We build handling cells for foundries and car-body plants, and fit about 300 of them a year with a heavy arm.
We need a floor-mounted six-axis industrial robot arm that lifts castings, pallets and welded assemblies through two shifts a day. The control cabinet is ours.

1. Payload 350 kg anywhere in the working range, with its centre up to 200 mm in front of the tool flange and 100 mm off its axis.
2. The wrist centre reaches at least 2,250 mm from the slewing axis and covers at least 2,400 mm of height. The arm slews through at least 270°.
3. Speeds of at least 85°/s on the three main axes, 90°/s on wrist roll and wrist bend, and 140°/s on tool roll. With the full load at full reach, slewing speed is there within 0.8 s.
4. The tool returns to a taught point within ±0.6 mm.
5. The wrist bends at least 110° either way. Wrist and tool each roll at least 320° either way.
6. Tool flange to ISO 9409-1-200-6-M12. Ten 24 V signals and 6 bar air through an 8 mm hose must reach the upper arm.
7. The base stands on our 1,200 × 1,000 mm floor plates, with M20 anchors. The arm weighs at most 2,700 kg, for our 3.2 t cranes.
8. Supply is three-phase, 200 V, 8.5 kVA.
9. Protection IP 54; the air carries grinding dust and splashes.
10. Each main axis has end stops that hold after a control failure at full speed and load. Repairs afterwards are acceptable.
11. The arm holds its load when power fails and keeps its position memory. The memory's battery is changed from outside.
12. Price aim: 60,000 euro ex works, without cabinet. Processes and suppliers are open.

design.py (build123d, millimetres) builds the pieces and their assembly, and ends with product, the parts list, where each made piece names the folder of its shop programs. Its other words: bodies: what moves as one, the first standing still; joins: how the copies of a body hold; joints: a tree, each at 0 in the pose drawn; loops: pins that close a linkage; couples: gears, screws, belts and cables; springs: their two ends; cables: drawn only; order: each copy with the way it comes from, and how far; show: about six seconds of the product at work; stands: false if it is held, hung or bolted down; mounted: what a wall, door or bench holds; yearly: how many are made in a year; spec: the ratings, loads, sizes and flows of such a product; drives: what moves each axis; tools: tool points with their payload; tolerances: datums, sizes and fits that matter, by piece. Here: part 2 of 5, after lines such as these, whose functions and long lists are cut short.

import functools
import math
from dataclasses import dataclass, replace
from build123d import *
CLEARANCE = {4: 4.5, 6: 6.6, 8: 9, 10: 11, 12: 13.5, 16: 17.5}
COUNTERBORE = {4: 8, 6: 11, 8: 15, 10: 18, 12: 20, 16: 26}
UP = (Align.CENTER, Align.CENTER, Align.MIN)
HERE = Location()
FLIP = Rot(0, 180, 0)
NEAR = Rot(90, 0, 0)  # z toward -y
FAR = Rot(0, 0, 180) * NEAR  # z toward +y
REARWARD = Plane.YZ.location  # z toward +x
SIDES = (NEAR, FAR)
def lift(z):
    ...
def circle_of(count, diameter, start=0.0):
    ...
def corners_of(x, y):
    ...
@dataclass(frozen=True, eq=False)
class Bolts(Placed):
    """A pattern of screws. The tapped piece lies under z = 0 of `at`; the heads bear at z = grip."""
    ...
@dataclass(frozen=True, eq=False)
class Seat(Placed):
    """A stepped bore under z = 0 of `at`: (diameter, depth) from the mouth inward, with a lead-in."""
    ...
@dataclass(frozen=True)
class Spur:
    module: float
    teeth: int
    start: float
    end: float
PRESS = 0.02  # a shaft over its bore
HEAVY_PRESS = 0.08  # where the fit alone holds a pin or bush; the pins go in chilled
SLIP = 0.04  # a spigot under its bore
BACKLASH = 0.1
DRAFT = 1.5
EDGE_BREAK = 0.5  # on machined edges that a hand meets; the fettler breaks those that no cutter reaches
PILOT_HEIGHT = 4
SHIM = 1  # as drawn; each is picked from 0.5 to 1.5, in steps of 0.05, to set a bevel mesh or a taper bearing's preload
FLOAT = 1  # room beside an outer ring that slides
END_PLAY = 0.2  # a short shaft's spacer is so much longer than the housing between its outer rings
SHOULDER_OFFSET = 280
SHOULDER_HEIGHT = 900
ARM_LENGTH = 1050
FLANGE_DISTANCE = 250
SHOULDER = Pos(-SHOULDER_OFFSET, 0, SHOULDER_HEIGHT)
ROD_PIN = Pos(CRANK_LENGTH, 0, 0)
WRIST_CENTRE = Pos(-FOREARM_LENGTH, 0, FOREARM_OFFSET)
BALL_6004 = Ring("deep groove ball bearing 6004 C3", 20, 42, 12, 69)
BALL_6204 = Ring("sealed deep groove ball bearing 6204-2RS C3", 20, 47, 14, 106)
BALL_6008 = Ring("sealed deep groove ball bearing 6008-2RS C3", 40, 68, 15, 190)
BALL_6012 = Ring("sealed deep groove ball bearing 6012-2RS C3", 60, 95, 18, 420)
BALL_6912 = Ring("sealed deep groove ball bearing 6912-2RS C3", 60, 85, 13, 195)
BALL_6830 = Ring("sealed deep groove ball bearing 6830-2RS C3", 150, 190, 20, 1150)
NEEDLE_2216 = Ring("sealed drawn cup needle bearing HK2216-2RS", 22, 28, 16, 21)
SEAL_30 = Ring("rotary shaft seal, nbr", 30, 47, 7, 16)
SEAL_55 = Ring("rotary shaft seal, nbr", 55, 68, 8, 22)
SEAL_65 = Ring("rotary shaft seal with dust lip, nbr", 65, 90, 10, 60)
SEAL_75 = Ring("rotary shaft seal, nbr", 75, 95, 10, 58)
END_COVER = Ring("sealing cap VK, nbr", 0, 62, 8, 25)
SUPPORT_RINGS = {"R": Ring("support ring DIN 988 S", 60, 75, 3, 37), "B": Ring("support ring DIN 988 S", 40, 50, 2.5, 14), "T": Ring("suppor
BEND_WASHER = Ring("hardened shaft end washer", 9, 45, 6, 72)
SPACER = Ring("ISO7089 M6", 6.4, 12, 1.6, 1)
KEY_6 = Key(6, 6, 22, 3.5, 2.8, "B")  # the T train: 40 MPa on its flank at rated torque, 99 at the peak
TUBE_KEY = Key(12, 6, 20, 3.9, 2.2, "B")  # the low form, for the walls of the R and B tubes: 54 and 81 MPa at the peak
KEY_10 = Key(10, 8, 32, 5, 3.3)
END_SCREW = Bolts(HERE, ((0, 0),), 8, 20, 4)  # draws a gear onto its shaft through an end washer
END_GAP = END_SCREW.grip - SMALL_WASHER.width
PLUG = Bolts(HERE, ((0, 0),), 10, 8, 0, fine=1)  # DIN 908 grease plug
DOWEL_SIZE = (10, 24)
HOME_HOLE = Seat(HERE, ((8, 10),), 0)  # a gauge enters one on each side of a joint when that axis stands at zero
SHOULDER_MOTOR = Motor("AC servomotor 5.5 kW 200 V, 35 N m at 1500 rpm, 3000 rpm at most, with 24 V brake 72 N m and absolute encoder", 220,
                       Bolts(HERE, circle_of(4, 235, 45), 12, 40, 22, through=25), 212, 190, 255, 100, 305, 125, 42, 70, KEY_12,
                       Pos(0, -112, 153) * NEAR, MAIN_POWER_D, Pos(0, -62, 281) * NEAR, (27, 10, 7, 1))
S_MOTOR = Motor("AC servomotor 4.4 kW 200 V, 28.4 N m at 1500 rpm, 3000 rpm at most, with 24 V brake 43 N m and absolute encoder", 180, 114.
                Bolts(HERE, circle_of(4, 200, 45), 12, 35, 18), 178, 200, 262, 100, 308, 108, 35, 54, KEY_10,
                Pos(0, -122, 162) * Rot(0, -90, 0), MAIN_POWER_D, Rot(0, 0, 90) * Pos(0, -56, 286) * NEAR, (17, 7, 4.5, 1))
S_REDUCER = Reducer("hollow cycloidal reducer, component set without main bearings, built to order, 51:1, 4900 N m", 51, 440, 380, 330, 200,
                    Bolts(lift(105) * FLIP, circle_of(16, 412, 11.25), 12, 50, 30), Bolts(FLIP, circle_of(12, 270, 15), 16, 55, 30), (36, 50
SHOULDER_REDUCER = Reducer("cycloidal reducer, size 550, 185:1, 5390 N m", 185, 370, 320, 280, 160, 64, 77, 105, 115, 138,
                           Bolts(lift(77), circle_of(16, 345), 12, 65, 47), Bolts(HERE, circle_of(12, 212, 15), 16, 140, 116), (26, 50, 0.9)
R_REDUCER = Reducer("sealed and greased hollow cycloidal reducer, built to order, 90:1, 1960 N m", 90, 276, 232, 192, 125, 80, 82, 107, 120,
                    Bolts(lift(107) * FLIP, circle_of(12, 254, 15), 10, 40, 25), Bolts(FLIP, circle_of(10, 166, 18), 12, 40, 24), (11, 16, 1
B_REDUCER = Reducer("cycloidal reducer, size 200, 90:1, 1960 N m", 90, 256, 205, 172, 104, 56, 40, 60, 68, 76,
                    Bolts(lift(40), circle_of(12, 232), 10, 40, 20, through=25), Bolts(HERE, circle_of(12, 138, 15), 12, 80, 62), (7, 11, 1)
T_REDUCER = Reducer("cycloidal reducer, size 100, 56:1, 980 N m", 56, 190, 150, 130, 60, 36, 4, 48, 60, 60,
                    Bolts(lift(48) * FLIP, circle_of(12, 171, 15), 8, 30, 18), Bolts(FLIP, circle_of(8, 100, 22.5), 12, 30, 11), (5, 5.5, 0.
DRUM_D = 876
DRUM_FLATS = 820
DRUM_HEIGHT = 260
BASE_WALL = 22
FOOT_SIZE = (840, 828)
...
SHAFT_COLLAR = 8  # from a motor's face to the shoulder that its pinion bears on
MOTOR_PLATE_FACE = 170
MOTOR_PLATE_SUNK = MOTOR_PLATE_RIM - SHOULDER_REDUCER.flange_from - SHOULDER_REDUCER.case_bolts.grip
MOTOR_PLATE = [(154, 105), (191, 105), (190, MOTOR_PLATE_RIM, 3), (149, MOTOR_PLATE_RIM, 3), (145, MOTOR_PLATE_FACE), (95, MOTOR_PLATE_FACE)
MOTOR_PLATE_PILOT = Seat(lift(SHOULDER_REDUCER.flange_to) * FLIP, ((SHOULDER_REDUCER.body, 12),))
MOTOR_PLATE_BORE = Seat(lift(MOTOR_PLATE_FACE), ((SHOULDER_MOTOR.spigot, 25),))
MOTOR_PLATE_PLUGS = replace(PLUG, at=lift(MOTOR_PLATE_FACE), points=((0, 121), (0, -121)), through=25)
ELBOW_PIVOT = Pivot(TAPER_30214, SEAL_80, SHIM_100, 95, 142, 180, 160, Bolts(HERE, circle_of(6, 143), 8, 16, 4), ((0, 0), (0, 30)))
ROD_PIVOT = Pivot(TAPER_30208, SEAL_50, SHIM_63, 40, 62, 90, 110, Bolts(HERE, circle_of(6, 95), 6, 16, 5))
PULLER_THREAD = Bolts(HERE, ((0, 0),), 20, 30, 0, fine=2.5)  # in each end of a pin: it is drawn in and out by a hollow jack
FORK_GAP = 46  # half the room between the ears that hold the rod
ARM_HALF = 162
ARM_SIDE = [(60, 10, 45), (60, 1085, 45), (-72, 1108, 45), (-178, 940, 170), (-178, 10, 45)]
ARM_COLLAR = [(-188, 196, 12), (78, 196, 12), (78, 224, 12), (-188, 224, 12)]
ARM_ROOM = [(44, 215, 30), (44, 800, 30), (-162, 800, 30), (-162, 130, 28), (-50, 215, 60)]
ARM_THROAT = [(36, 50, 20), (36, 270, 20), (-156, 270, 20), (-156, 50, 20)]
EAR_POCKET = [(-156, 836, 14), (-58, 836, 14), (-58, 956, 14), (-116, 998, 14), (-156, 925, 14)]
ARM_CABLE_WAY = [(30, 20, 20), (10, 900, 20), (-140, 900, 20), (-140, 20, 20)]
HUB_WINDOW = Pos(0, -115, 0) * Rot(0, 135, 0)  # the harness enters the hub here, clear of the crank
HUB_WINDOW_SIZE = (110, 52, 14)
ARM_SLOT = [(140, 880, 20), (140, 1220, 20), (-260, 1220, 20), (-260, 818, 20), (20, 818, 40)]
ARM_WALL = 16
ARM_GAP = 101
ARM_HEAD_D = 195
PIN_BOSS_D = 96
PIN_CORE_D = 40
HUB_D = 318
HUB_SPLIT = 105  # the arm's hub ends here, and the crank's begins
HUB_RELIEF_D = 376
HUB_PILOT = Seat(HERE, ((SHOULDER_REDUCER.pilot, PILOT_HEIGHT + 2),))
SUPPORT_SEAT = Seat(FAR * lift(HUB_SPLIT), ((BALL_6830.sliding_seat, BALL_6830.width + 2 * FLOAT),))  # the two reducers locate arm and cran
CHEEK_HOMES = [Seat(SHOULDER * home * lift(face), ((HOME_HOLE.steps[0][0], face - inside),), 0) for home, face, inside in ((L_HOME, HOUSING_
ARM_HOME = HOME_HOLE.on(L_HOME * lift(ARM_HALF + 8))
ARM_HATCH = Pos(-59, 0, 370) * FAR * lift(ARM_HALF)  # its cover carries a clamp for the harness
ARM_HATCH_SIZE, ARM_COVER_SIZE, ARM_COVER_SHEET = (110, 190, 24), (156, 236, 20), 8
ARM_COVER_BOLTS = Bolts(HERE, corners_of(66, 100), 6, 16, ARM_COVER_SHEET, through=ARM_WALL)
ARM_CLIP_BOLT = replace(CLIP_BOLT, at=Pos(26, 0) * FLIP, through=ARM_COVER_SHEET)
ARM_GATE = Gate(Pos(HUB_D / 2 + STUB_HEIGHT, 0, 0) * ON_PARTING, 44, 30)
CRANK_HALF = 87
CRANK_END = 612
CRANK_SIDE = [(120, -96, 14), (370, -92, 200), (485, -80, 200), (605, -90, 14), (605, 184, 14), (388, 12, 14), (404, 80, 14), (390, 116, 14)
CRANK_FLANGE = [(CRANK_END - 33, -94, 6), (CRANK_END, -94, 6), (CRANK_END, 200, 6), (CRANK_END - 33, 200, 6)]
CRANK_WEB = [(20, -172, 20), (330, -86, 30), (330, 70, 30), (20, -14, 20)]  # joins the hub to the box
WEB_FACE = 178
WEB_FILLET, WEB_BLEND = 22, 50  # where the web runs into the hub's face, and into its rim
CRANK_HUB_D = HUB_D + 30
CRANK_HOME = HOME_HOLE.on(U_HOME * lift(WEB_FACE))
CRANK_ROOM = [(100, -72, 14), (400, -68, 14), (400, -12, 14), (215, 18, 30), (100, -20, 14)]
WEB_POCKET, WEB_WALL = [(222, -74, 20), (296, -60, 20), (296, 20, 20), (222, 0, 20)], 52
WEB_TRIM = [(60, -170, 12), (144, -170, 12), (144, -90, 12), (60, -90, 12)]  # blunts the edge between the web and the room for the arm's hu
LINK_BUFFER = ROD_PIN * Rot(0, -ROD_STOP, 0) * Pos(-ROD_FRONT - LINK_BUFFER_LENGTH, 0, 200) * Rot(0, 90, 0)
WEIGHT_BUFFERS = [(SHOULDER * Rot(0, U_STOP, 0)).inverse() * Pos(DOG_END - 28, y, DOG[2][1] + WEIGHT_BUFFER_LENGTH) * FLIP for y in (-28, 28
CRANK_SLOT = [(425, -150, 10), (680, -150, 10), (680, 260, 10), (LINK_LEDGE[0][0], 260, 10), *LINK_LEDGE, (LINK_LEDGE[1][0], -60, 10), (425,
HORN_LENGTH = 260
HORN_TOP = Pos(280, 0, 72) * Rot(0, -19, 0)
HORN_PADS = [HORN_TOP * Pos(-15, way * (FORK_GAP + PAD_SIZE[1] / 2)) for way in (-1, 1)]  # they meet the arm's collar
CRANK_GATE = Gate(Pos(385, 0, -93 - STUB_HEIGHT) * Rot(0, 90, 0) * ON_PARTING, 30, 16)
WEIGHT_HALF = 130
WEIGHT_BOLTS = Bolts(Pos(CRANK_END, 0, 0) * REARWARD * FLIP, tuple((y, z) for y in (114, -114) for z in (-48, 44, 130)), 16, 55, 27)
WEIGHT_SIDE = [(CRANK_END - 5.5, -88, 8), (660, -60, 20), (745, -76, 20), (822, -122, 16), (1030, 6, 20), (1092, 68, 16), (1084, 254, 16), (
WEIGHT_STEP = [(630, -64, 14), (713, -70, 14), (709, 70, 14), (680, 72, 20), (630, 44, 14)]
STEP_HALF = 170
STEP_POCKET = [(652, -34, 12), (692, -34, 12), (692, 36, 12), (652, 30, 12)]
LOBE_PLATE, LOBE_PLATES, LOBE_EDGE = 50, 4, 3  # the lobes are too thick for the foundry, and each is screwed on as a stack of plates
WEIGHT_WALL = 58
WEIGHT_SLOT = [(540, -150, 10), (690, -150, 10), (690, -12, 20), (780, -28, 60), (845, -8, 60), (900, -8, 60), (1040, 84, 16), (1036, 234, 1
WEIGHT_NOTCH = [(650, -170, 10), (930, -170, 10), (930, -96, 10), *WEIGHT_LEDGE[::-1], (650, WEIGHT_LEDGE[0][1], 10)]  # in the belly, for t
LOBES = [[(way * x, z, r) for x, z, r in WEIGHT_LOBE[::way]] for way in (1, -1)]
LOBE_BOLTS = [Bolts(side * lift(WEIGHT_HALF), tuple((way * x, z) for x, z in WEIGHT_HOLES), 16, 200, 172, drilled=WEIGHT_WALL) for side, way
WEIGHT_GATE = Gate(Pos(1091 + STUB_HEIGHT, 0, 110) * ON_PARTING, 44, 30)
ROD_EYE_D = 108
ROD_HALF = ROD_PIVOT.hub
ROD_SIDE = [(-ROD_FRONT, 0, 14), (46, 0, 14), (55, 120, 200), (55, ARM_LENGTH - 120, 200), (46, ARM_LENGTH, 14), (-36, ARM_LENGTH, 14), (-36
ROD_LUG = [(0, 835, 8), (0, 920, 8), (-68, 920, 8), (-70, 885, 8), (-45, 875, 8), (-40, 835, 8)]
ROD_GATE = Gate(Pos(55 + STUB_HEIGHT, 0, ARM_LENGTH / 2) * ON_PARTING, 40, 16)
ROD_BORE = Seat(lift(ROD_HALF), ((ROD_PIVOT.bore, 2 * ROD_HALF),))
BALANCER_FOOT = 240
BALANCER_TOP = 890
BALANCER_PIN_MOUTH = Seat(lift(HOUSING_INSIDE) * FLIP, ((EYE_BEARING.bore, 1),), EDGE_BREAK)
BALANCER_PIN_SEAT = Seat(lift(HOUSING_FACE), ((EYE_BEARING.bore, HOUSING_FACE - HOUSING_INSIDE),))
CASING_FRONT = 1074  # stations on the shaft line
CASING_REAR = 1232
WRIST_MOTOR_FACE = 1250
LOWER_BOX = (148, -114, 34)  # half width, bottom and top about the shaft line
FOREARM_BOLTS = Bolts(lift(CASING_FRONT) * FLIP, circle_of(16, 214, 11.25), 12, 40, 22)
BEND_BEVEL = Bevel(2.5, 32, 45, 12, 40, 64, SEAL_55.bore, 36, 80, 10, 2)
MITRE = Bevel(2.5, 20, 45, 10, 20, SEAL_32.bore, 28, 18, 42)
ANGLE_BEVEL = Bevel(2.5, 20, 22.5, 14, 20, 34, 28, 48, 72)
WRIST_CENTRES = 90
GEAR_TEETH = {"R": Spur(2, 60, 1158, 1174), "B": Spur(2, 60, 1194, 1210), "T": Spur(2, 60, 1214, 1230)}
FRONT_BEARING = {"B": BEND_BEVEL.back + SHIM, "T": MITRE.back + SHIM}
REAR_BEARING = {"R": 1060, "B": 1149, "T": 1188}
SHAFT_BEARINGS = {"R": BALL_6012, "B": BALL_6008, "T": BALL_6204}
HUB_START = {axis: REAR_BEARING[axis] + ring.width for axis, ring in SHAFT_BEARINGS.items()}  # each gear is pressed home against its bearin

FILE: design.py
WRIST_GEARS = {
    "R": [(30, 1104), (30.5, 1103), (30.5, HUB_START["R"]), (35.5, HUB_START["R"]), (SEAL_75.bore / 2, 1084), (SEAL_75.bore / 2, 1104), (42, 1114), (42, 1158), (62, 1158, 0.5), (62, 1174, 0.5),
          (BALL_6008.sliding_seat / 2, 1174, 0.5), (BALL_6008.sliding_seat / 2, REAR_BEARING["B"] - FLOAT), (30, REAR_BEARING["B"] - FLOAT)],
    "B": [(20, HUB_START["B"], 0.5), (24.5, HUB_START["B"]), (SEAL_55.bore / 2, 1168), (SEAL_55.bore / 2, 1178), (32, 1178, 1), (32, 1194), (62, 1194, 0.5), (62, 1210, 0.5),
          (BALL_6204.sliding_seat / 2, 1210, 0.5), (BALL_6204.sliding_seat / 2, REAR_BEARING["T"] - FLOAT), (20, REAR_BEARING["T"] - FLOAT)],
    "T": [(10, HUB_START["T"], 0.5), (14.4, HUB_START["T"]), (SEAL_30.bore / 2, 1204), (SEAL_30.bore / 2, 1214), (62, 1214, 0.5), (62, 1230, 0.5), (14.5, 1230), (14.5, 1232), (10, 1232, 0.5)],
}
PINION_TEETH = Spur(2, 30, 0, 19)
PINION_LENGTH = {axis: WRIST_MOTOR_FACE - SHAFT_COLLAR - teeth.start + 2 for axis, teeth in GEAR_TEETH.items()}
DRIVE_SHAFTS = {"R": (60, 45, 335, 1144), "B": (40, 27, 60, 1184), "T": (20, 0, MITRE.front + END_GAP, 1243)}  # outside, bore, from, to
DRAWN_D = {"R": 61, "B": 41, "T": 23}  # between its steps a shaft stays as drawn
FRONT_STEP = {"R": 380, **{axis: station + SHAFT_BEARINGS[axis].width + SUPPORT_RINGS[axis].width for axis, station in FRONT_BEARING.items()}}
REAR_STEP = {axis: station - SUPPORT_RINGS[axis].width for axis, station in REAR_BEARING.items()}
# The mitre gear overhangs its ball bearing, so a needle bearing in the B tube keeps the T shaft from bending. It runs on an induction hardened journal
NEEDLE_DEPTH, NEEDLE_LEAD_D, JOURNAL_OVER = 50, 28.2, 4  # it lies behind the keyway and the B shaft's own bearing
NEEDLE_AT = DRIVE_SHAFTS["B"][2] + NEEDLE_DEPTH
NEEDLE_SEAT = Seat(lift(DRIVE_SHAFTS["B"][2]) * FLIP, ((NEEDLE_LEAD_D, NEEDLE_DEPTH), (NEEDLE_2216.seat, NEEDLE_DEPTH + NEEDLE_2216.width)), 0.5)
JOURNAL_ZONE = (NEEDLE_AT - JOURNAL_OVER, NEEDLE_AT + NEEDLE_2216.width + JOURNAL_OVER)
T_SHAFT_SCREW = END_SCREW.on(lift(DRIVE_SHAFTS["T"][2]) * FLIP)
BEND_FLOOR = FRONT_BEARING["T"] + BALL_6204.width  # of the counterbore in a bend bevel gear
# On the B reducer's input shaft, a washer on that floor holds the gear against its shim and shuts the key in
BEND_SCREW = replace(END_SCREW, grip=BEND_WASHER.width + DRIVE_SHAFTS["B"][2] - BEND_FLOOR)
SHAFT_KEY = {"R": TUBE_KEY, "B": TUBE_KEY, "T": KEY_6}
SHAFT_KEYS = {"R": (356, 1134), "B": (70, 1174), "T": (30, 1217)}
CASING_PLUGS = [replace(PLUG, at=WRIST_CENTRE * Pos(1203, 0, -WRIST_CENTRES / 2) * side * lift(LOWER_BOX[0]), through=31) for side in SIDES]  # grease inlet and outlet
T_SHAFT_SEAT = Seat(lift(CASING_REAR) * FLIP, ((BALL_6004.sliding_seat, BALL_6004.width + 2 * FLOAT),), 0.5)

# Forearm, by stations
R_DRIVE_AT = 238
R_DRIVE = lift(R_DRIVE_AT)
FOREARM_FRONT = R_DRIVE_AT + R_REDUCER.flange_to
FOREARM_FLANGE = CASING_FRONT - FOREARM_BOLTS.grip
FOREARM_REAR = CASING_FRONT + 8
FOREARM_SKIN = [(0, FOREARM_FRONT), (138, FOREARM_FRONT), (138, 405, 6), (83, 458, 8), (83, 945), (86, 955), (86, FOREARM_FLANGE - 16), (93, FOREARM_FLANGE - 8), (93, FOREARM_FLANGE), (121, FOREARM_FLANGE), (121, FOREARM_REAR), (0, FOREARM_REAR)]
FOREARM_ROOM = [(0, FOREARM_FRONT - 70), (110, FOREARM_FRONT - 70), (110, 405), (70, 448), (70, 1020), (34, 1038), (34, 1050), (43, 1050), (43, FOREARM_REAR + 70), (0, FOREARM_REAR + 70)]
FOREARM_BOSSES = [Bolts(Rot(turn, 0, 0) * lift(100), ((0, way * 697), (0, way * 900)), 8, 12, 0) for turn, way in ((-90, -1), (90, 1))]
R_CASE_SEAT = Seat(lift(FOREARM_FRONT) * FLIP, ((R_REDUCER.body, 15),))
R_SHAFT_SEAT = Seat(lift(FOREARM_REAR), ((BALL_6012.seat, FOREARM_REAR - REAR_BEARING["R"]),))
# The retainer shuts the R shaft's locating bearing in, and carries the gear room's lip seal
RETAINER_BOLTS = Bolts(lift(FOREARM_REAR), circle_of(6, 114, 30), 6, 25, 14)
RETAINER_END, RETAINER_SPIGOT = FOREARM_REAR + RETAINER_BOLTS.grip, BALL_6012.seat - SLIP
R_SEAL_AT = RETAINER_END - SEAL_75.width
RETAINER = [(43, HUB_START["R"] + END_PLAY, 0.5), (RETAINER_SPIGOT / 2, HUB_START["R"] + END_PLAY, 0.5), (RETAINER_SPIGOT / 2, FOREARM_REAR), (65, FOREARM_REAR, 0.5), (65, RETAINER_END, 0.5),
            (SEAL_75.outside / 2, RETAINER_END, 1), (SEAL_75.outside / 2, R_SEAL_AT), (43, R_SEAL_AT)]
R_HOME = Rot(0, 0, 72) * REARWARD  # between two screws of the neck
FOREARM_HOME = HOME_HOLE.on(lift(385) * R_HOME * lift(FOREARM_SKIN[1][0]))

# Wrist neck: x runs rearward, y along the bend axis
NECK_R = 59
NECK_FLANGE = R_DRIVE_AT - R_REDUCER.output_bolts.grip
NECK_BACK = REARWARD * lift(NECK_FLANGE) * FLIP
NECK_SKIN = [(0, 0), (NECK_R, 0), (NECK_R, 170), (68, NECK_FLANGE - 8), (68, NECK_FLANGE), (101, NECK_FLANGE), (101, R_DRIVE_AT), (0, R_DRIVE_AT)]
NECK_RIB = [(50, -62, 6), (192, -80, 8), (192, 80, 8), (50, 62, 6)]
KNUCKLE_FACE = 75
STUB_ROOT = 70
STUB_END = 98
KNUCKLE = [(0, KNUCKLE_FACE), (88, KNUCKLE_FACE), (88, 46), (72, 28), (70, -38, 6), (36, -STUB_ROOT + 1), (34, -STUB_END), (0, -STUB_END)]
CHEEK_FACE, CHEEK_R = 57, 54
# The B reducer locates the wrist body, so the cheek bearing slides on the stub. Its steps, as diameter and root: seal land, bearing seat and tip
STUB = ((SEAL_65.bore, CHEEK_FACE - 3), (BALL_6912.bore - SLIP / 2, STUB_ROOT - 2 * FLOAT), (52, STUB_ROOT + BALL_6912.width + 2 * FLOAT))
STUB_RELIEF_D = 2 * CHEEK_R + 8
B_DRIVE = FAR * lift(KNUCKLE_FACE)
B_INPUT_SCREW = BEND_SCREW.on(lift(DRIVE_SHAFTS["B"][2] - KNUCKLE_FACE) * FLIP)
B_PILOT = Seat(B_DRIVE, ((B_REDUCER.pilot, PILOT_HEIGHT + 2),))
NECK_PILOT = Seat(REARWARD * R_DRIVE, ((R_REDUCER.pilot, 20),))
KNUCKLE_FLOOR = 33
SLANT_APEX = 170
CROSS_SPACER = (MITRE.back + SHIM + BALL_6004.width, SLANT_APEX - ANGLE_BEVEL.back - SHIM - BALL_6004.width)  # from, to; it takes the end screws' pull past the balls
SPACER_D = (21, 26)
CROSS_SEATS = [Seat(FAR * lift(-KNUCKLE_FLOOR), ((BALL_6004.seat, CROSS_SPACER[0] - KNUCKLE_FLOOR),), 0),
               Seat(NEAR * lift(STUB_END), ((BALL_6004.sliding_seat, STUB_END - CROSS_SPACER[1] + END_PLAY), (35, 45)), 0.5)]
PLUG_BOSS_D = 22
NECK_PLUGS = [replace(PLUG, at=Pos(0, 8) * side * lift(74), drilled=27) for side in (HERE, FLIP)]  # grease inlet and outlet of the knuckle
NECK_HOMES = [HOME_HOLE.on(REARWARD * lift(NECK_FLANGE + 12) * R_HOME * lift(NECK_SKIN[-2][0])), HOME_HOLE.on(Pos(0, -20, KNUCKLE[4][0] + 1))]  # for R and for B
QUILL_BOLTS = Bolts(lift(-PILOT_HEIGHT) * FLIP, circle_of(4, 106, 45), 6, 16, 8)
QUILL_FLOOR = FRONT_BEARING["B"] + BALL_6008.width
QUILL_NOSE = BEND_BEVEL.back - BEND_BEVEL.boss_length + 1
QUILL_SPIGOT, QUILL_END = R_REDUCER.bore - SLIP / 2, 240  # it is centred in the reducer's bore, and its flange stays clear of the neck
QUILL = [(BALL_6008.seat / 2, QUILL_NOSE, 0.5), (42, QUILL_NOSE, 1), (42, 226), (R_REDUCER.pilot / 2 - 1, 226, 1), (R_REDUCER.pilot / 2 - 1, 234, 0.5), (QUILL_SPIGOT / 2, 234), (QUILL_SPIGOT / 2, QUILL_END, 0.5), (30, QUILL_END, 0.5),
         (30, QUILL_FLOOR), (BALL_6008.seat / 2, QUILL_FLOOR)]

# Wrist body: z runs from the wrist centre to the flange
SLANT = Pos(0, -SLANT_APEX, 0) * Rot(-45, 0, 0)
SLANT_LENGTH = SLANT_APEX * math.sqrt(2)
SLEEVE_D = 58
SLEEVE_SEAT = BALL_6004.seat / 2
SLEEVE_START, SLEEVE_END = ANGLE_BEVEL.back + SHIM, SLANT_LENGTH - ANGLE_BEVEL.back - SHIM
SLANT_SPACER = (SLEEVE_START + BALL_6004.width, SLEEVE_END - BALL_6004.width)
SLANT_SEAT = Seat(SLANT * FLIP, ((END_COVER.outside, END_COVER.width), (61, SLEEVE_START + 5), (SLEEVE_D, 140)))
SLANT_SLEEVE = [(SLEEVE_SEAT, SLEEVE_START, 0.5), (30.25, SLEEVE_START, 0.5), (30.25, SLEEVE_START + 5), (SLEEVE_D / 2 + PRESS, SLEEVE_START + 5), (SLEEVE_D / 2 + PRESS, 134), (27, 138), (27, SLEEVE_END, 0.5),
                (BALL_6004.sliding_seat / 2, SLEEVE_END, 0.5), (BALL_6004.sliding_seat / 2, SLANT_SPACER[1] - END_PLAY), (17.5, SLANT_SPACER[1] - END_PLAY), (17.5, SLANT_SPACER[0]), (SLEEVE_SEAT, SLANT_SPACER[0])]
SLEEVE_SCREW = Bolts(SLANT * lift(146) * REARWARD * lift(38), ((0, 0),), 6, 10, -1, through=9)  # its tip locks the sleeve
WINDOW = SLANT * lift(56) * NEAR * lift(46)
WINDOW_D = 106
WINDOW_BOLTS = Bolts(HERE, circle_of(4, 88, 45), 6, 12, 3)
WINDOW_COVER = [(0, 0), (WINDOW_D / 2, 0), (WINDOW_D / 2, 9, 2), (0, 9)]
CHEEK_DEPTH = STUB_ROOT + BALL_6912.width - CHEEK_FACE
CHEEK_SEAT = Seat(FAR * lift(-CHEEK_FACE), ((SEAL_65.outside, SEAL_65.width), (BALL_6912.seat, CHEEK_DEPTH), (76, CHEEK_DEPTH + 3)))
FLANGE_THICKNESS = 32
T_DRIVE = lift(FLANGE_DISTANCE - FLANGE_THICKNESS) * FLIP
T_FACE = FLANGE_DISTANCE - FLANGE_THICKNESS - T_REDUCER.flange_to
T_APEX = FLANGE_DISTANCE - FLANGE_THICKNESS - SLANT_APEX  # in the reducer's frame
T_INPUT_KEY = T_APEX + (ANGLE_BEVEL.front + ANGLE_BEVEL.back) / 2
T_INPUT_CLIP = T_APEX + ANGLE_BEVEL.back + SHIM
T_CASE_SEAT = Seat(lift(T_FACE), ((T_REDUCER.body, 14),))
BEND_FACE = KNUCKLE_FACE + B_REDUCER.flange_from
BEND_THICKNESS = B_REDUCER.case_bolts.through
BEND_JOINT = FAR * lift(BEND_FACE - BEND_THICKNESS)
SIDE_BLOCK = [(0, 103, 0), (98, 106, 15), (98, 165, 15), (0, 168, 0), (-98, 165, 15), (-98, 106, 15)]
LEG_BOLTS = Bolts(HERE, tuple((way * x, z) for x, z in ((82, 150), (82, 122), (52, 134)) for way in (1, -1)), 16, 50, BEND_THICKNESS)  # they grip with 6900 N m
LEG_DOWELS = Seat(HERE, ((10, 14),), 0, ((28, 122), (-28, 122)))
LEG_PINS = replace(LEG_DOWELS, at=lift(BEND_THICKNESS), steps=((10, BEND_THICKNESS),))
BEND_RING_D, BEND_BLEND = 262, 15
BEND_LEG = [(-112, 60, 0), (112, 60, 0), (98, 167, 15), (-98, 167, 15)]
BEND_MOUTHS = Seat(FLIP, ((B_REDUCER.case_bolts.d, 1),), EDGE_BREAK, B_REDUCER.case_bolts.points)
BEND_SEAT = Seat(lift(BEND_THICKNESS), ((B_REDUCER.body, BEND_THICKNESS),))
BEND_COVER = [(0, 30), (84, 30), (90, 9), (B_REDUCER.body / 2, 9), (B_REDUCER.body / 2, 0, 0.5), (128, 0, 0.5), (128, 10, 1), (106.5, 10), (106.5, 16), (92, 38), (0, 38)]
BEND_COVER_BOLTS = Bolts(HERE, circle_of(6, 236, 15), 6, 20, 10)
HEAD_HOLES = Seat(lift(BEND_COVER_BOLTS.grip), ((COUNTERBORE[B_REDUCER.case_bolts.d], BEND_COVER_BOLTS.grip),), 0, B_REDUCER.case_bolts.points)  # the cover comes off over the heads of the case screws
BEND_PLUG = replace(PLUG, at=lift(38), points=((55, 0), (-55, 0)), through=8)
# Grease inlet and outlet of the T reducer's chamber, and of the chamber in the cheek
BODY_PLUGS = [replace(PLUG, at=Pos(0, y, z) * Rot(0, turn, 0) * lift(x), drilled=way) for x, y, z, way in ((94, -38, 145, 74), (57, -112, 0, 28)) for turn in (90, -90)]
BODY_HOMES = [HOME_HOLE.on(Pos(x, y, z) * REARWARD) for x, y, z in ((54, -93, 0), (96, 0, 158))]  # for B, and for T with the flange's pin hole
CROSS_SHAFT = (MITRE.front, SLANT_APEX - ANGLE_BEVEL.front - END_GAP)  # from, to
SLANT_SHAFT = (ANGLE_BEVEL.front, SLANT_LENGTH - ANGLE_BEVEL.front - END_GAP)

# Tool flange to ISO 9409-1-200-6-M12
FLANGE_D, FLANGE_RECESS_D = 250, 125
FLANGE_DISC = 18
TOOL_FLANGE = [(0, PILOT_HEIGHT + 1), (T_REDUCER.pilot / 2, PILOT_HEIGHT + 1), (T_REDUCER.pilot / 2, 0, 0.5), (82, 0, 1), (82, FLANGE_THICKNESS - FLANGE_DISC), (FLANGE_D / 2, FLANGE_THICKNESS - FLANGE_DISC, 1),
               (FLANGE_D / 2, FLANGE_THICKNESS, 1), (FLANGE_RECESS_D / 2, FLANGE_THICKNESS, 1), (FLANGE_RECESS_D / 2, FLANGE_THICKNESS - 8), (0, FLANGE_THICKNESS - 8)]
TOOL_BOLTS = Bolts(lift(FLANGE_THICKNESS), circle_of(6, 200, 30), 12, 0, 0, through=FLANGE_DISC)
TOOL_DOWEL = Seat(lift(FLANGE_THICKNESS), ((12, FLANGE_DISC),), 0, ((100, 0),))
FLANGE_DOWEL = Seat(FLIP, ((DOWEL_SIZE[0], 14),), 0, ((50, 0),))  # clocks the flange on the reducer
FLANGE_PIN = replace(FLANGE_DOWEL, at=lift(TOOL_FLANGE[-1][1]), steps=((DOWEL_SIZE[0], TOOL_FLANGE[-1][1]),))
DIAMOND = (8, 15)  # diagonals of the pin's head: it bears round the axis only, and leaves the centring to the pilot


# Features that many pieces share
def broken(profile):
    """The corners of a profile; one that is given as (r, z, c) is chamfered by c."""
    points = []
    for k, (r, z, *size) in enumerate(profile):
        if not size:
            points.append((r, z))
            continue
        for other in (profile[k - 1], profile[(k + 1) % len(profile)]):
            share = size[0] / math.dist((r, z), other[:2])
            points.append((r + (other[0] - r) * share, z + (other[1] - z) * share))
    return points


def turned(profile, at=HERE, mode=Mode.ADD):
    """Revolves a profile of (r, z) about the z axis of `at`."""
    with BuildSketch(Plane.XZ) as section:
        Polygon(*broken(profile), align=None)
    revolve(at * section.sketch, Axis(at.position, Plane(at).z_dir), mode=mode)


def barrel(diameter, start, end, at=HERE, mode=Mode.ADD):
    with Locations(at * lift(start)):
        Cylinder(diameter / 2, end - start, align=UP, mode=mode)


def boss(diameter, start, end, at=HERE, edge=0.0, mode=Mode.ADD):
    """A round boss with draft, widest at its start, with a rounded rim."""
    with BuildPart() as cone:
        Cone(diameter / 2, diameter / 2 - (end - start) * math.tan(math.radians(DRAFT)), end - start, align=UP)
        if edge:
            fillet(cone.faces().sort_by(Axis.Z)[-1].edges(), edge)
    add(at * lift(start) * cone.part, mode=mode)


def outline(corners):
    """A face through corners of (x, y, radius)."""
    with BuildSketch() as sketch:
        Polygon(*[corner[:2] for corner in corners], align=None)
        for x, y, radius in corners:
            if radius:
                fillet(sketch.vertices().sort_by_distance((x, y, 0))[0], radius)
    return sketch.sketch


def drafted(sketch, height, edge=0.0):
    """A sketch drawn up with draft, with a rounded rim."""
    with BuildPart() as block:
        extrude(sketch, height, taper=DRAFT)
        if edge:
            fillet(block.faces().sort_by(Axis.Z)[-1].edges(), edge)
    return block.part


def pad(length, width, radius, height):
    return drafted(outline([(x, y, radius) for x, y in corners_of(length / 2, width / 2)]), height)


def slab(corners, half, edge=0.0, start=0.0, mode=Mode.ADD):
    """A side view of (x, z, radius), drawn with draft to both sides of the parting at y = 0."""
    near = NEAR * lift(start) * drafted(outline(corners), half - start, edge)
    with BuildPart() as both:
        add(near)
        mirror(about=Plane.XZ)
    add(both.part, mode=mode)


def stepped_hole(steps, lead=0.0):
    """What a stepped hole takes away under z = 0: (diameter, depth) from the mouth inward."""
    profile, top = [(0, 0)] + [(steps[0][0] / 2 + lead, 0)] * bool(lead), lead
    for diameter, depth in steps:
        if depth > top:
            profile += [(diameter / 2, -top), (diameter / 2, -depth)]
            top = depth
    with BuildPart() as hole:
        turned(profile + [(0, -top)])
    return hole.part


def copies(shape, places):
    return [place * shape for place in places]


def tapped(*patterns, lead=0.0):
    add([hole for bolts in patterns for hole in copies(stepped_hole([(bolts.d, bolts.thread_depth), (bolts.core, bolts.drill_depth)], lead), bolts.places())], mode=Mode.SUBTRACT)


def cleared(bolts, sunk=0.0, lead=0.0):
    """Clearance holes, counterbored by `sunk` over the heads' seats."""
    steps = [(COUNTERBORE[bolts.d], sunk), (CLEARANCE[bolts.d], sunk + bolts.grip)]
    add(copies(stepped_hole(steps, lead), bolts.places(bolts.grip + sunk)), mode=Mode.SUBTRACT)


def bored(*seats):
    add([hole for seat in seats for hole in copies(stepped_hole(seat.steps, seat.lead), seat.places())], mode=Mode.SUBTRACT)


def spot_faced(diameter, *patterns):
    for bolts in patterns:
        barrel(diameter, 0, 10, bolts.at, Mode.SUBTRACT)


def faced(length, width, at, height=20):
    """Cuts a flat at z = 0 of `at`."""
    with Locations(at):
        Box(length, width, height, align=UP, mode=Mode.SUBTRACT)


def flats(part, at):
    """The faces of a piece that lie at z = 0 of `at` and look along its z, the largest first."""
    plane = Plane(at)
    level = [face for face in part.faces().filter_by(GeomType.PLANE) if face.normal_at().dot(plane.z_dir) > 0.9999 and abs((face.center() - plane.origin).dot(plane.z_dir)) < 0.01]
    return sorted(level, key=lambda face: -face.area)


def rim_of(part, at):
    """The outline of the face that lies round `at`, or nearest to it."""
    return min(flats(part, at), key=lambda face: round(Face(face.outer_wire()).distance_to(at.position))).outer_wire()


def break_edges(builder, *places):
    """Chamfers the outline of the machined face at each place."""
    for at in places:
        chamfer(rim_of(builder.part, at).edges(), EDGE_BREAK)


def scooped(seat, width, at):
    """Cuts a flat with round ends right across a wall, at z = 0 of `at`."""
    length, radius = seat
    with BuildSketch(Plane(at * lift(radius) * NEAR)) as slot:
        SlotCenterToCenter(length, 2 * radius)
    extrude(slot.sketch, width / 2, both=True, mode=Mode.SUBTRACT)


def gate_stub(gate):
    with BuildPart() as stub:
        add(pad(18, gate.width, 2, gate.height))
        split(bisect_by=Plane.YZ, keep=Keep.BOTTOM)
        break_edges(stub, REARWARD)
    add(gate.at * stub.part)


def key_place(key, diameter, station):
    """A key lies on the +x side of a shaft along z."""
    return Pos(diameter / 2 - key.shaft, 0, station) * Rot(0, 90, 0)


def shaft_keyway(key, diameter, station):
    with BuildSketch(Plane(key_place(key, diameter, station))) as slot:
        SlotOverall(key.slot, key.width)
    extrude(slot.sketch, 2 * key.height, mode=Mode.SUBTRACT)


def hub_keyway(key, diameter, start, end):
    with Locations(lift(start)):
        Box(diameter / 2 + key.hub, key.width, end - start, align=(Align.MIN, Align.CENTER, Align.MIN), mode=Mode.SUBTRACT)


def half_tooth(module, teeth, radius):
    """Half the angle that a 20 degree involute tooth takes up at that radius."""
    pressure, pitch = math.radians(20), module * teeth / 2
    there = math.acos(min(1, pitch * math.cos(pressure) / radius))
    return (math.pi * module / 2 - BACKLASH) / (2 * pitch) + math.tan(pressure) - pressure - math.tan(there) + there


def spur_teeth(spur):
    """Cuts the gaps of a spur gear; a tooth lies on +x."""
    pitch = spur.module * spur.teeth / 2
    root, tip = pitch - 1.25 * spur.module, pitch + 1.1 * spur.module
    foot = max(root, pitch * math.cos(math.radians(20)))

    def flank(radius, side):
        angle = side * (math.pi / spur.teeth - half_tooth(spur.module, spur.teeth, radius))
        return radius * math.cos(angle), radius * math.sin(angle)

    with BuildSketch() as gap:
        with BuildLine():
            for side in (1, -1):
                ThreePointArc(flank(foot, side), flank(pitch, side), flank(tip, side))
                if foot > root:
                    Line(flank(root, side), flank(foot, side))
            Line(flank(root, 1), flank(root, -1))
            Line(flank(tip, 1), flank(tip, -1))
        make_face()
    with BuildSketch(Plane.XY.offset(spur.start)) as gaps:
        with PolarLocations(0, spur.teeth, 180 / spur.teeth):
            add(gap.sketch)
    extrude(gaps.sketch, spur.end - spur.start, mode=Mode.SUBTRACT)


def ear_seat(pivot, gap):
    """Bearing seat and seal seat in one ear of a fork; the cup slides, so that cap and shim can set it."""
    return Seat(lift(pivot.face), ((pivot.bearing.sliding_seat, pivot.face - pivot.shoulder + 2), (pivot.seal.outside, pivot.face - pivot.seal_at), (pivot.seal.outside - 6, pivot.face - gap)))


def fork_bores(pivot, gap, at):
    for side in SIDES:
        bored(ear_seat(pivot, gap).on(at * side))
        tapped(pivot.bolts.on(at * side * lift(pivot.face)))


# Base
@functools.cache
def base_skin():
    with BuildSketch() as drum:
        Circle(DRUM_D / 2)
        Rectangle(DRUM_D + 10, DRUM_FLATS, mode=Mode.INTERSECT)
        fillet(drum.vertices().filter_by(lambda v: abs(v.Y) > 1), 60)
    with BuildSketch() as feet:
        with Locations((FOOT_START, 0)):
            RectangleRounded(FOOT_SIZE[0] / 2 - FOOT_START, FOOT_SIZE[1], 20, align=(Align.MIN, Align.CENTER))
    with BuildSketch() as box:
        with Locations((BOX_END - 140, 0)):
            RectangleRounded(300, BOX_WIDTH, 22)
    with BuildSketch() as ramps:
        RectangleRounded(2 * RAMP[1], FOOT_SIZE[1] - 4, 6)
    with BuildSketch(Plane.XZ) as slope:
        Polygon((RAMP[0], 10), (RAMP[1] + 10, 10), (RAMP[1] + 10, FOOT_HEIGHT - 8), (RAMP[0] + 4, RAMP[2]), align=None)
        mirror(about=Plane.YZ)
    with BuildPart() as gussets:
        extrude(slope.sketch, DRUM_D / 2, both=True)
        add(drafted(ramps.sketch, RAMP[2] + 10), mode=Mode.INTERSECT)
    with BuildPart() as skin:
        add(lift(SOLE) * drafted(drum.sketch, DRUM_HEIGHT - SOLE, 12))
        add(copies(drafted(feet.sketch, FOOT_HEIGHT - SOLE, 5), [lift(SOLE) * Rot(0, 0, turn) for turn in (0, 180)]))
        add(lift(SOLE) * drafted(box.sketch, DRUM_HEIGHT - SOLE - 2, 6))
        add([gussets.part, *copies(pad(SOLE_SIZE, SOLE_SIZE, 20, SOLE), SOLES)])
        boss(SLEW_D[1] - 12, DRUM_HEIGHT - 5, SLEW_SEAT)
        boss(30, DRUM_HEIGHT - 10, BASE_PLUG.at.position.Z, Pos(BASE_PLUG.at.position.X, 0))
        add(STOP_AT * lift(-10) * pad(STOP_FOOT[0] + 6, STOP_FOOT[1] + 6, 6, 10))
    return skin.part


@functools.cache
def base_well():
    """The well for the S reducer"""
    with BuildPart() as well:
        turned([(0, S_FLOOR), (170, S_FLOOR), (174, S_FLOOR - 4), (WELL_D / 2 - 5, S_FLOOR - 4, 6), (WELL_D / 2, SLEW_SEAT + 10), (0, SLEW_SEAT + 10)])
    return well.part


@functools.cache
def base_room():
    """The hollow under the deck, open to the floor and to the rear"""
    deck, outside, inside = DRUM_HEIGHT - BASE_WALL, DRUM_D / 2 - BASE_WALL, WELL_D / 2 + BASE_WALL
    with BuildPart() as room:
        turned([(0, -60), (outside, -60), (outside - 8, deck, 10), (300, deck), (286, 220), (inside, 214), (inside - 6, S_UNDERSIDE + 4, 14), (164, S_UNDERSIDE + 4), (160, S_UNDERSIDE), (0, S_UNDERSIDE)])
        Box(DRUM_D, DRUM_FLATS - 2 * BASE_WALL - 8, DRUM_D, mode=Mode.INTERSECT)
        with BuildSketch(Plane(REAR * lift(-BASE_WALL))):
            RectangleRounded(BOX_WIDTH - 2 * BASE_WALL - 6, 2 * (deck - 2 - REAR.position.Z), 12)
        extrude(amount=-190)
        with BuildSketch(Plane(REAR * lift(70))):
            RectangleRounded(*WINDOW_SIZE, 16)
        extrude(amount=-120)
    return room.part

def make_base():
    with BuildPart() as base:
        add(base_skin())
        spigot = (SLEW_D[0] - SLIP) / 2
        turned([(0, 0), (spigot, 0), (spigot, SLEW_REGISTER, 1), (0, SLEW_REGISTER)], lift(SLEW_SEAT))
        add([base_well(), base_room()], mode=Mode.SUBTRACT)
        faced(BOX_WIDTH + 20, 2 * DRUM_HEIGHT, SILL_FACE)
        faced(BOX_WIDTH + 20, 2 * DRUM_HEIGHT, REAR * Pos(0, DRUM_HEIGHT + SILL[1] - REAR.position.Z))
        break_edges(base, STOP_AT)
        chamfer(flats(base.part, SILL_FACE)[0].edges().filter_by(Axis.Y), EDGE_BREAK)
        chamfer([edge for sole in flats(base.part, FLIP) for edge in sole.edges()], EDGE_BREAK)
        bored(ANCHORS, ANCHOR_MOUTHS, LEVELLING_SEATS, CARRIER_ROOM, TUBE_SEAT, WELL_DRAINS, DRAIN_MOUTHS, STOP_DOWELS.on(STOP_AT), BASE_HOME)
        cleared(S_REDUCER.output_bolts.on(S_DRIVE))
        tapped(SLEW_BOLTS, LEVELLING_BOLTS, PANEL_BOLTS, BASE_PLUG, STOP_BOLTS.on(STOP_AT), TUBE_BOLTS.on(lift(S_UNDERSIDE)), S_OUTLET, *EARTH_BOLTS, *[CLIP_BOLT.on(clip) for clip in BASE_CLIPS])
    return base.part


def make_connector_plate():
    with BuildPart() as plate:
        with BuildSketch():
            RectangleRounded(*PANEL_SIZE, 10)
            with Locations(*[(inlet.position.X, 0) for inlet in INLETS]):
                RectangleRounded(*INLET_CUTOUT, 2, mode=Mode.SUBTRACT)
            with Locations((HATCH.position.X, 0)):
                RectangleRounded(*HATCH_SIZE, 4, mode=Mode.SUBTRACT)
        extrude(amount=PANEL_SHEET)
        break_edges(plate, lift(PANEL_SHEET))
        cleared(replace(PANEL_BOLTS, at=HERE))
        tapped(LID_BOLTS.on(HATCH), *PANEL_PORTS.values(), *[INLET_BOLTS.on(inlet) for inlet in INLETS])
    return plate.part


def make_battery_lid():
    with BuildPart() as lid:
        with BuildSketch():
            RectangleRounded(*LID_SIZE, 10)
        extrude(amount=PANEL_SHEET)
        cleared(LID_BOLTS)
        tapped(STANDOFFS, BATTERY_BOLTS)
    return lid.part


def frame_gasket(size, window, corner, bolts):
    with BuildPart() as gasket:
        with BuildSketch():
            RectangleRounded(*size, 10)
            RectangleRounded(*window, corner, mode=Mode.SUBTRACT)
            with Locations(*bolts.points):
                Circle(SPACER.outside / 2, mode=Mode.SUBTRACT)
        extrude(amount=GASKET_SHEET)
    return gasket.part


def make_plate_gasket():
    return frame_gasket(PANEL_SIZE, WINDOW_SIZE, 16, PANEL_BOLTS)


def make_lid_gasket():
    return frame_gasket(LID_SIZE, HATCH_SIZE, 4, LID_BOLTS)


def make_battery_board():
    with BuildPart() as board:
        Box(*BOARD_SIZE, align=UP)
        with Locations(*BOARD_BOLTS.points):
            Hole(4.3 / 2)
    return board.part


def make_cable_tube():
    with BuildPart() as tube:
        turned(CABLE_TUBE)
        cleared(TUBE_BOLTS)
    return tube.part


def stop_post_outline():
    splay = math.tan(math.radians(STOP_SPLAY))
    return outline([(x, y - math.copysign(1, y) * x * splay, 2) for x, y in corners_of(STOP_POST[0] / 2, STOP_POST[1] / 2)])


def make_stop_block():
    with BuildPart() as block:
        Box(*STOP_FOOT, align=UP)
        extrude(stop_post_outline(), STOP_POST[2])
        cleared(STOP_BOLTS, STOP_FOOT[2] - STOP_BOLTS.grip)
        bored(STOP_DOWELS.on(FLIP))
        tapped(*[CRUSH_BOLT.on(seat) for seat in CRUSH_SEATS])
    return block.part


def make_crush_tube():
    with BuildPart() as tube:
        turned(CRUSH_TUBE)
        cleared(CRUSH_BOLT)
    return tube.part


# Turret
def column(rows, half):
    """A loft through level sections whose front and rear fall away from the parting at y = 0."""
    fall = half * math.tan(math.radians(DRAFT))
    sections = [lift(z) * outline([(front, 0, 0), (front + fall, -half, nose), (rear - fall, -half, heel), (rear, 0, 0), (rear - fall, half, heel), (front + fall, half, nose)]) for z, front, rear, nose, heel in rows]
    loft([section.face() for section in sections], ruled=True)


@functools.cache
def turret_heads():
    """On each cheek: the shoulder housing, the balancer's lug and the nose for the lifting eye."""
    x, z = -SHOULDER_OFFSET, SHOULDER_HEIGHT + BALANCER_FOOT
    with BuildPart() as heads:
        for corners, half in ((NOSE, TURRET_HALF - 3), (NOSE_TOP, TURRET_HALF + 8)):
            with BuildPart() as nose:
                slab(corners, half, 5, HOUSING_INSIDE)
                chamfer([edge for side in SIDES for edge in flats(nose.part, side * lift(HOUSING_INSIDE) * FLIP)[0].edges()], NOSE_EDGE)
        for side in SIDES:
            boss(HOUSING_D, HOUSING_INSIDE, HOUSING_FACE, SHOULDER * side)
        slab([(x - 66, z - 70, 4), (x + 66, z - 70, 4), (x + 48, z + 48, 44), (x - 48, z + 48, 44)], HOUSING_FACE, start=HOUSING_INSIDE)
    return heads.part


@functools.cache
def turret_skin():
    with BuildPart() as dog:
        slab(DOG, DOG_HALF)
        for flank in DOG_FLANKS:
            faced(PLATE_D, PLATE_D, flank, DOG_HALF)
    lip = SLEW_TOP - SLEW_REGISTER
    with BuildPart() as skin:
        column(TURRET_ROWS, TURRET_HALF)
        turned([(0, SKIRT_FACE), (SKIRT_D / 2, SKIRT_FACE), (SKIRT_D / 2 + 4, SLEW_TOP + 5, 4), (LAND_R - 6, SLEW_TOP + 5), (LAND_R, SLEW_TOP), (LIP_D / 2, SLEW_TOP), (LIP_D / 2, lip), (PLATE_D / 2, lip),
                (PLATE_D / 2, PLATE_TOP, PLATE_EDGE), (RIM_D / 2 - 2, PLATE_TOP), (RIM_D / 2 - 8, 356, 5), (240, 372), (0, 372)])
        add(dog.part)
        slab(HUMP, HUMP_HALF, 8)
        boss(26, 340, TURRET_PLUGS[1].at.position.Z, Pos(*tuple(TURRET_PLUGS[1].at.position)[:2]))
        for bolts in FORK_BOLTS:
            for place in bolts.places():
                boss(42, -12, 0, place, 3)
    return skin.part


@functools.cache
def turret_room():
    with BuildPart() as room:
        column(TURRET_ROOM_ROWS, CHEEK_INSIDE)
        slab(TURRET_GAP, CHEEK_INSIDE)
        slab(HUMP_ROOM, HUMP_HALF - 18, 8)
        with BuildSketch(Plane(FRONT_PAD)):
            RectangleRounded(*FRONT_SEAT)
        extrude(amount=10)
        for grommet in GROMMETS:
            barrel(GROMMET_HOLE, -50, 30, grommet)
    return room.part


@functools.cache
def turret_gear_room():
    """The cored room for the S reducer, centre gear and pinion"""
    with BuildPart() as room:
        turned([(0, SKIRT_FACE - 20), (GEAR_ROOM_D / 2, SKIRT_FACE - 20), (GEAR_ROOM_D / 2, GEAR_ROOF, 12), (40, GEAR_ROOF), (40, TURRET_FLOOR + 5), (0, TURRET_FLOOR + 5)])
        barrel(PINION_ROOM_D, SKIRT_FACE, TURRET_FLOOR + 5, Pos(-S_CENTRES, 0))
    return room.part


def make_turret():
    with BuildPart() as turret:
        add(turret_skin())
        gate_stub(TURRET_GATE)
        add(turret_room(), mode=Mode.SUBTRACT)
        add(turret_heads())
        add(turret_gear_room(), mode=Mode.SUBTRACT)
        with BuildSketch(Plane(S_MOTOR_AT)):
            RectangleRounded(*S_MOTOR_PAD)
        extrude(amount=TURRET_FLOOR - S_MOTOR_FACE, mode=Mode.SUBTRACT)
        for place in EYE_BOLTS.places():
            scooped(EYE_FLAT, 80, place)
        break_edges(turret, LIP_FACE, *HOUSINGS)
        bored(S_CASE_SEAT, CENTRE_SEAT, TUBE_SEAL_SEAT, S_MOTOR_SEAT, DOG_HOME, *CHEEK_HOMES)
        for drive, side in zip(SHOULDER_DRIVES, SIDES):
            bored(SHOULDER_SEAT.on(drive), *[seat.on(SHOULDER * lift(BALANCER_FOOT) * side) for seat in (BALANCER_PIN_SEAT, BALANCER_PIN_MOUTH)])
            tapped(SHOULDER_REDUCER.case_bolts.on(drive))
        spot_faced(20, TURRET_PLUGS[0])
        cleared(TURRET_BOLTS, DOG[2][1] + 1 - PLATE_TOP)
        tapped(S_REDUCER.case_bolts.on(S_DRIVE), S_MOTOR.bolts.on(S_MOTOR_AT), EYE_BOLTS, PAD_BOLTS.on(FRONT_PAD), BRACKET_BOLTS.on(BRACKET_AT), S_PLUGS, *TURRET_PLUGS)
        tapped(*FORK_BOLTS, lead=EDGE_BREAK)
    return turret.part


def make_harness_bracket():
    foot, length, height = BRACKET_SIZE
    with BuildPart() as bracket:
        with BuildSketch(Plane.XZ):
            Rectangle(foot, BRACKET_WALL, align=Align.MIN)
            Rectangle(BRACKET_WALL, height, align=Align.MIN)
        extrude(amount=length / 2, both=True)
        cleared(BRACKET_BOLTS)
        tapped(*BRACKET_HOLES)
    return bracket.part


def make_harness_grommet():
    """Slit, so that it goes round the laid bundle; the window squeezes it shut."""
    length, width, corner = HUB_WINDOW_SIZE
    with BuildPart() as grommet:
        with BuildSketch():
            RectangleRounded(length + 2 * GROMMET_SQUEEZE, width + 2 * GROMMET_SQUEEZE, corner + GROMMET_SQUEEZE)
            Circle(BUNDLE_D["Wrist"] / 2, mode=Mode.SUBTRACT)
            Rectangle(GROMMET_SLIT, width, align=(Align.CENTER, Align.MIN), mode=Mode.SUBTRACT)
        extrude(amount=GROMMET_SHEET)
    return grommet.part


def make_centre_gear():
    with BuildPart() as gear:
        turned(CENTRE_GEAR)
        spur_teeth(CENTRE_TEETH)
        cleared(CENTRE_BOLTS, CENTRE_TEETH.end - CENTRE_BOLTS.grip)
    return gear.part


def make_s_pinion():
    with BuildPart() as pinion:
        turned(S_PINION)
        spur_teeth(S_PINION_TEETH)
        hub_keyway(KEY_10, S_MOTOR.shaft, 0, S_PINION[-1][1])
    return pinion.part


def make_motor_plate():
    with BuildPart() as plate:
        turned(MOTOR_PLATE)
        break_edges(plate, MOTOR_PLATE_PILOT.at, MOTOR_PLATE_BORE.at)
        bored(MOTOR_PLATE_PILOT, MOTOR_PLATE_BORE)
        cleared(SHOULDER_REDUCER.case_bolts, MOTOR_PLATE_SUNK, EDGE_BREAK)
        tapped(SHOULDER_MOTOR.bolts.on(lift(MOTOR_PLATE_FACE)), MOTOR_PLATE_PLUGS)
    return plate.part


# Lower arm, crank and link
@functools.cache
def lower_arm_skin():
    with BuildPart() as skin:
        slab(ARM_SIDE, ARM_HALF, 32)
        slab(ARM_COLLAR, ARM_HALF + 8, 6)
        turned([(0, HUB_SPLIT - 4), (HUB_RELIEF_D / 2 - 3, HUB_SPLIT - 4), (HUB_RELIEF_D / 2, HUB_HALF), (0, HUB_HALF)], FAR, Mode.SUBTRACT)
        boss(HUB_D, 0, HUB_HALF - 4, NEAR, 10)
        boss(SHOULDER_REDUCER.carrier, 100, HUB_HALF, NEAR)
        boss(HUB_D, 0, HUB_SPLIT - 4, FAR)
        boss(BALL_6830.outside + 50, 50, HUB_SPLIT, FAR)
        for side in SIDES:
            boss(ARM_HEAD_D, 0, ELBOW_PIVOT.face, lift(ARM_LENGTH) * side)
            boss(PIN_BOSS_D, 100, HOUSING_FACE, lift(BALANCER_TOP) * side)
    return skin.part


@functools.cache
def lower_arm_room():
    """One core from the hub's cable window to the fork"""
    with BuildPart() as room:
        slab(ARM_ROOM, ARM_HALF - ARM_WALL, 20)
        slab(ARM_CABLE_WAY, 66, 12)
        add(NEAR * drafted(outline(ARM_THROAT), ARM_HALF - ARM_WALL - 6, 12))
        slab(EAR_POCKET, ARM_HALF - 26, 8)
        slab(ARM_SLOT, ARM_GAP, 10)
        with BuildSketch(Plane(HUB_WINDOW * lift(100))):
            RectangleRounded(*HUB_WINDOW_SIZE)
        extrude(amount=100)
        add(ARM_HATCH * lift(-ARM_WALL - 4) * pad(*ARM_HATCH_SIZE, ARM_WALL + 34))
        turned([(0, -HUB_HALF - 40), (72, -HUB_HALF - 40), (75, -HUB_HALF + 40), (138, -HUB_HALF + 40, 12), (140, HUB_SPLIT - 32, 12), (87, HUB_SPLIT - 32), (84, HUB_SPLIT + 40), (0, HUB_SPLIT + 40)], FAR)
        for side in SIDES:
            boss(ELBOW_PIVOT.cored, 0, ELBOW_PIVOT.face + 30, lift(ARM_LENGTH) * side)
            boss(PIN_CORE_D, 0, HOUSING_FACE + 30, lift(BALANCER_TOP) * side)
    return room.part


def make_lower_arm():
    with BuildPart() as arm:
        add(lower_arm_skin())
        gate_stub(ARM_GATE)
        add(lower_arm_room(), mode=Mode.SUBTRACT)
        break_edges(arm, *[lift(station) * side * lift(face) for station, face in ((ARM_LENGTH, ELBOW_PIVOT.face), (BALANCER_TOP, HOUSING_FACE)) for side in SIDES])
        bored(HUB_PILOT.on(NEAR * lift(HUB_HALF)), SUPPORT_SEAT, ARM_HOME, *[BALANCER_PIN_SEAT.on(lift(BALANCER_TOP) * side) for side in SIDES])
        tapped(SHOULDER_REDUCER.output_bolts.on(NEAR * lift(HUB_HALF)), ARM_COVER_BOLTS.on(ARM_HATCH))
        fork_bores(ELBOW_PIVOT, ARM_GAP, lift(ARM_LENGTH))
    return arm.part


def make_arm_cover():
    with BuildPart() as cover:
        with BuildSketch():
            RectangleRounded(*ARM_COVER_SIZE)
        extrude(amount=ARM_COVER_SHEET)
        cleared(ARM_COVER_BOLTS)
        tapped(ARM_CLIP_BOLT)
    return cover.part


@functools.cache
def crank_skin():
    with BuildSketch() as web:
        Circle(CRANK_HUB_D / 2)
        add(outline(CRANK_WEB))
        fillet(web.vertices().filter_by(lambda v: abs(math.hypot(v.X, v.Y) - CRANK_HUB_D / 2) < 0.01 and v.X > 0), WEB_BLEND)
    with BuildPart() as skin:
        slab(CRANK_SIDE, CRANK_HALF, 10)
        slab([(x + 5.5 * (x == CRANK_END), z, r) for x, z, r in CRANK_FLANGE], WEIGHT_HALF)
        add((NEAR * drafted(web.sketch, WEB_FACE, 10)).mirror(Plane.XZ))
        boss(SHOULDER_REDUCER.carrier, 100, HUB_HALF, FAR)
        for side in SIDES:
            boss(ROD_PIVOT.cap + 8, 20, ROD_PIVOT.face, ROD_PIN * side)
    return skin.part


@functools.cache
def crank_room():
    """Room for the arm's hub and for the rod's eye, and the hollow between them"""
    with BuildPart() as room:
        turned([(0, -120), (HUB_RELIEF_D / 2 - 2, -120), (HUB_RELIEF_D / 2 + 2, 0), (HUB_RELIEF_D / 2 - 2, HUB_SPLIT + 6), (84, HUB_SPLIT + 6), (80, HUB_SPLIT - BALL_6830.width), (55, HUB_SPLIT - BALL_6830.width),
                (55, 125), (75, 135), (72, HUB_HALF + 40), (0, HUB_HALF + 40)], FAR)
        fillet(room.edges().filter_by(GeomType.CIRCLE).sort_by_distance((0, HUB_SPLIT + 6, HUB_RELIEF_D / 2))[0], WEB_FILLET)
        slab(CRANK_ROOM, CRANK_HALF - 18, 10)
        slab(CRANK_SLOT, FORK_GAP, 5)
        barrel(BUFFER_SEAT_D, 0, 10, LINK_BUFFER)
        slab(WEB_TRIM, HUB_SPLIT, 10)
        add((NEAR * drafted(outline(WEB_POCKET), WEB_FACE - WEB_WALL, 14)).mirror(Plane.XZ))
        for side in SIDES:
            boss(ROD_PIVOT.cored, 0, ROD_PIVOT.face + 30, ROD_PIN * side)
    return room.part


def make_crank():
    with BuildPart() as crank:
        add(crank_skin())
        gate_stub(CRANK_GATE)
        add(crank_room(), mode=Mode.SUBTRACT)
        spigot, end = (BALL_6830.bore + PRESS) / 2, HUB_SPLIT - BALL_6830.width
        turned([(spigot - 1, end), (spigot + 20, end), (spigot + 20, HUB_SPLIT), (spigot, HUB_SPLIT), (spigot, end + 1)], FAR, Mode.SUBTRACT)
        faced(3 * WEIGHT_HALF, 500, Pos(CRANK_END, 0, 0) * REARWARD)
        for side in SIDES:
            with Locations(Pos(CRANK_END - WEIGHT_BOLTS.grip - 10, 0, 0) * side * lift(CRANK_HALF + 2)):
                Box(20, 500, 50, align=UP, mode=Mode.SUBTRACT)
        faced(HORN_LENGTH, 2 * CRANK_HALF, HORN_TOP)
        break_edges(crank, *[ROD_PIN * side * lift(ROD_PIVOT.face) for side in SIDES])
        chamfer([rim_of(crank.part, side * lift(WEIGHT_HALF)).edges().sort_by(Axis.X)[0] for side in SIDES], EDGE_BREAK)
        bored(HUB_PILOT.on(FAR * lift(HUB_HALF)), CRANK_HOME)
        tapped(SHOULDER_REDUCER.output_bolts.on(FAR * lift(HUB_HALF)), *[PAD_BOLTS.on(place) for place in HORN_PADS], BUFFER_STUD.on(LINK_BUFFER))
        fork_bores(ROD_PIVOT, FORK_GAP, ROD_PIN)
        cleared(WEIGHT_BOLTS)
    return crank.part


@functools.cache
def counterweight_skin():
    with BuildPart() as skin:
        slab(WEIGHT_SIDE, WEIGHT_HALF, 4)
        slab(WEIGHT_STEP, STEP_HALF, 8)
    return skin.part


@functools.cache
def counterweight_room():
    with BuildPart() as room:
        slab(WEIGHT_SLOT, WEIGHT_HALF - WEIGHT_WALL, 5)
        slab(WEIGHT_NOTCH, WEIGHT_HALF - WEIGHT_WALL, 5)
        for seat in WEIGHT_BUFFERS:
            barrel(BUFFER_SEAT_D, 0, 10, seat)
        slab(STEP_POCKET, STEP_HALF - WEIGHT_WALL, 5)
    return room.part


def make_counterweight():
    with BuildPart() as weight:
        add(counterweight_skin())
        gate_stub(WEIGHT_GATE)
        add(counterweight_room(), mode=Mode.SUBTRACT)
        faced(3 * WEIGHT_HALF, 500, WEIGHT_BOLTS.at)
        tapped(WEIGHT_BOLTS, *LOBE_BOLTS, *[BUFFER_STUD.on(seat) for seat in WEIGHT_BUFFERS])
    return weight.part


def side_weight(hand):
    with BuildPart() as weight:
        extrude(outline(LOBES[hand]), LOBE_PLATE)
        chamfer(weight.faces().sort_by(Axis.Z)[-1].edges(), LOBE_EDGE)
        cleared(replace(LOBE_BOLTS[hand], at=lift((1 - LOBE_PLATES) * LOBE_PLATE)), LOBE_PLATES * LOBE_PLATE - LOBE_BOLTS[hand].grip)
    return weight.part


def make_inner_weight():
    with BuildPart() as weight:
        extrude(outline(LOBES[0]), LOBE_PLATE)
        cleared(replace(LOBE_BOLTS[0], at=HERE))
    return weight.part


def make_left_weight():
    return side_weight(0)


def make_right_weight():
    return side_weight(1)


@functools.cache
def link_rod_skin():
    with BuildPart() as skin:
        slab(ROD_SIDE, 29, 10)
        slab(ROD_LUG, 20, 5)
        for end in (0, ARM_LENGTH):
            for side in SIDES:
                boss(ROD_EYE_D, 0, ROD_HALF, lift(end) * side)
    return skin.part


def make_link_rod():
    with BuildPart() as rod:
        add(link_rod_skin())
        gate_stub(ROD_GATE)
        bored(ROD_BORE.on(NEAR), ROD_BORE.on(lift(ARM_LENGTH) * NEAR))
    return rod.part

def pin_profile(pivot):
    journal, land, seat, end = (pivot.bearing.bore + PRESS) / 2, pivot.seal.bore / 2, (pivot.bore + HEAVY_PRESS) / 2, pivot.back - 1
    return [(0, -end), (journal, -end, 1), (journal, -pivot.shoulder), (land, -pivot.shoulder, 1.5), (land, -pivot.hub - 5), (land + 0.7, -pivot.hub - 5), (seat, -pivot.hub), (seat, pivot.hub),
            (land + 5, pivot.hub), (land + 5, pivot.hub + 4), (land, pivot.hub + 4), (land, pivot.shoulder, 1.5), (journal, pivot.shoulder), (journal, end, 1), (0, end)]


def cap_profile(pivot):
    """The spigot bears on the outer ring through a shim, which gives the pair its preload."""
    spigot, depth, top = pivot.bearing.outside / 2 - SLIP, pivot.face - pivot.back - SHIM, pivot.bolts.grip + pivot.bolts.d
    return [(0, -2), (spigot - 6, -2), (spigot - 6, -depth), (spigot, -depth, 1), (spigot, 0), (pivot.cap / 2, 0, EDGE_BREAK), (pivot.cap / 2, top, EDGE_BREAK), (spigot - 12, top), (spigot - 15, top + 3), (0, top + 3)]


def cap_plug(pivot):
    top = cap_profile(pivot)[-1][1]
    return replace(PLUG, at=lift(top), points=pivot.plugs, through=top + 2)


def pivot_pin(pivot):
    with BuildPart() as pin:
        turned(pin_profile(pivot))
        tapped(*[PULLER_THREAD.on(end * lift(pin_profile(pivot)[-1][1])) for end in (HERE, FLIP)])
    return pin.part


def pivot_cap(pivot):
    with BuildPart() as cap:
        turned(cap_profile(pivot))
        cleared(pivot.bolts, pivot.bolts.d)
        tapped(cap_plug(pivot))
    return cap.part


def make_elbow_pin():
    return pivot_pin(ELBOW_PIVOT)


def make_rod_pin():
    return pivot_pin(ROD_PIVOT)


def make_elbow_cap():
    return pivot_cap(ELBOW_PIVOT)


def make_rod_cap():
    return pivot_cap(ROD_PIVOT)
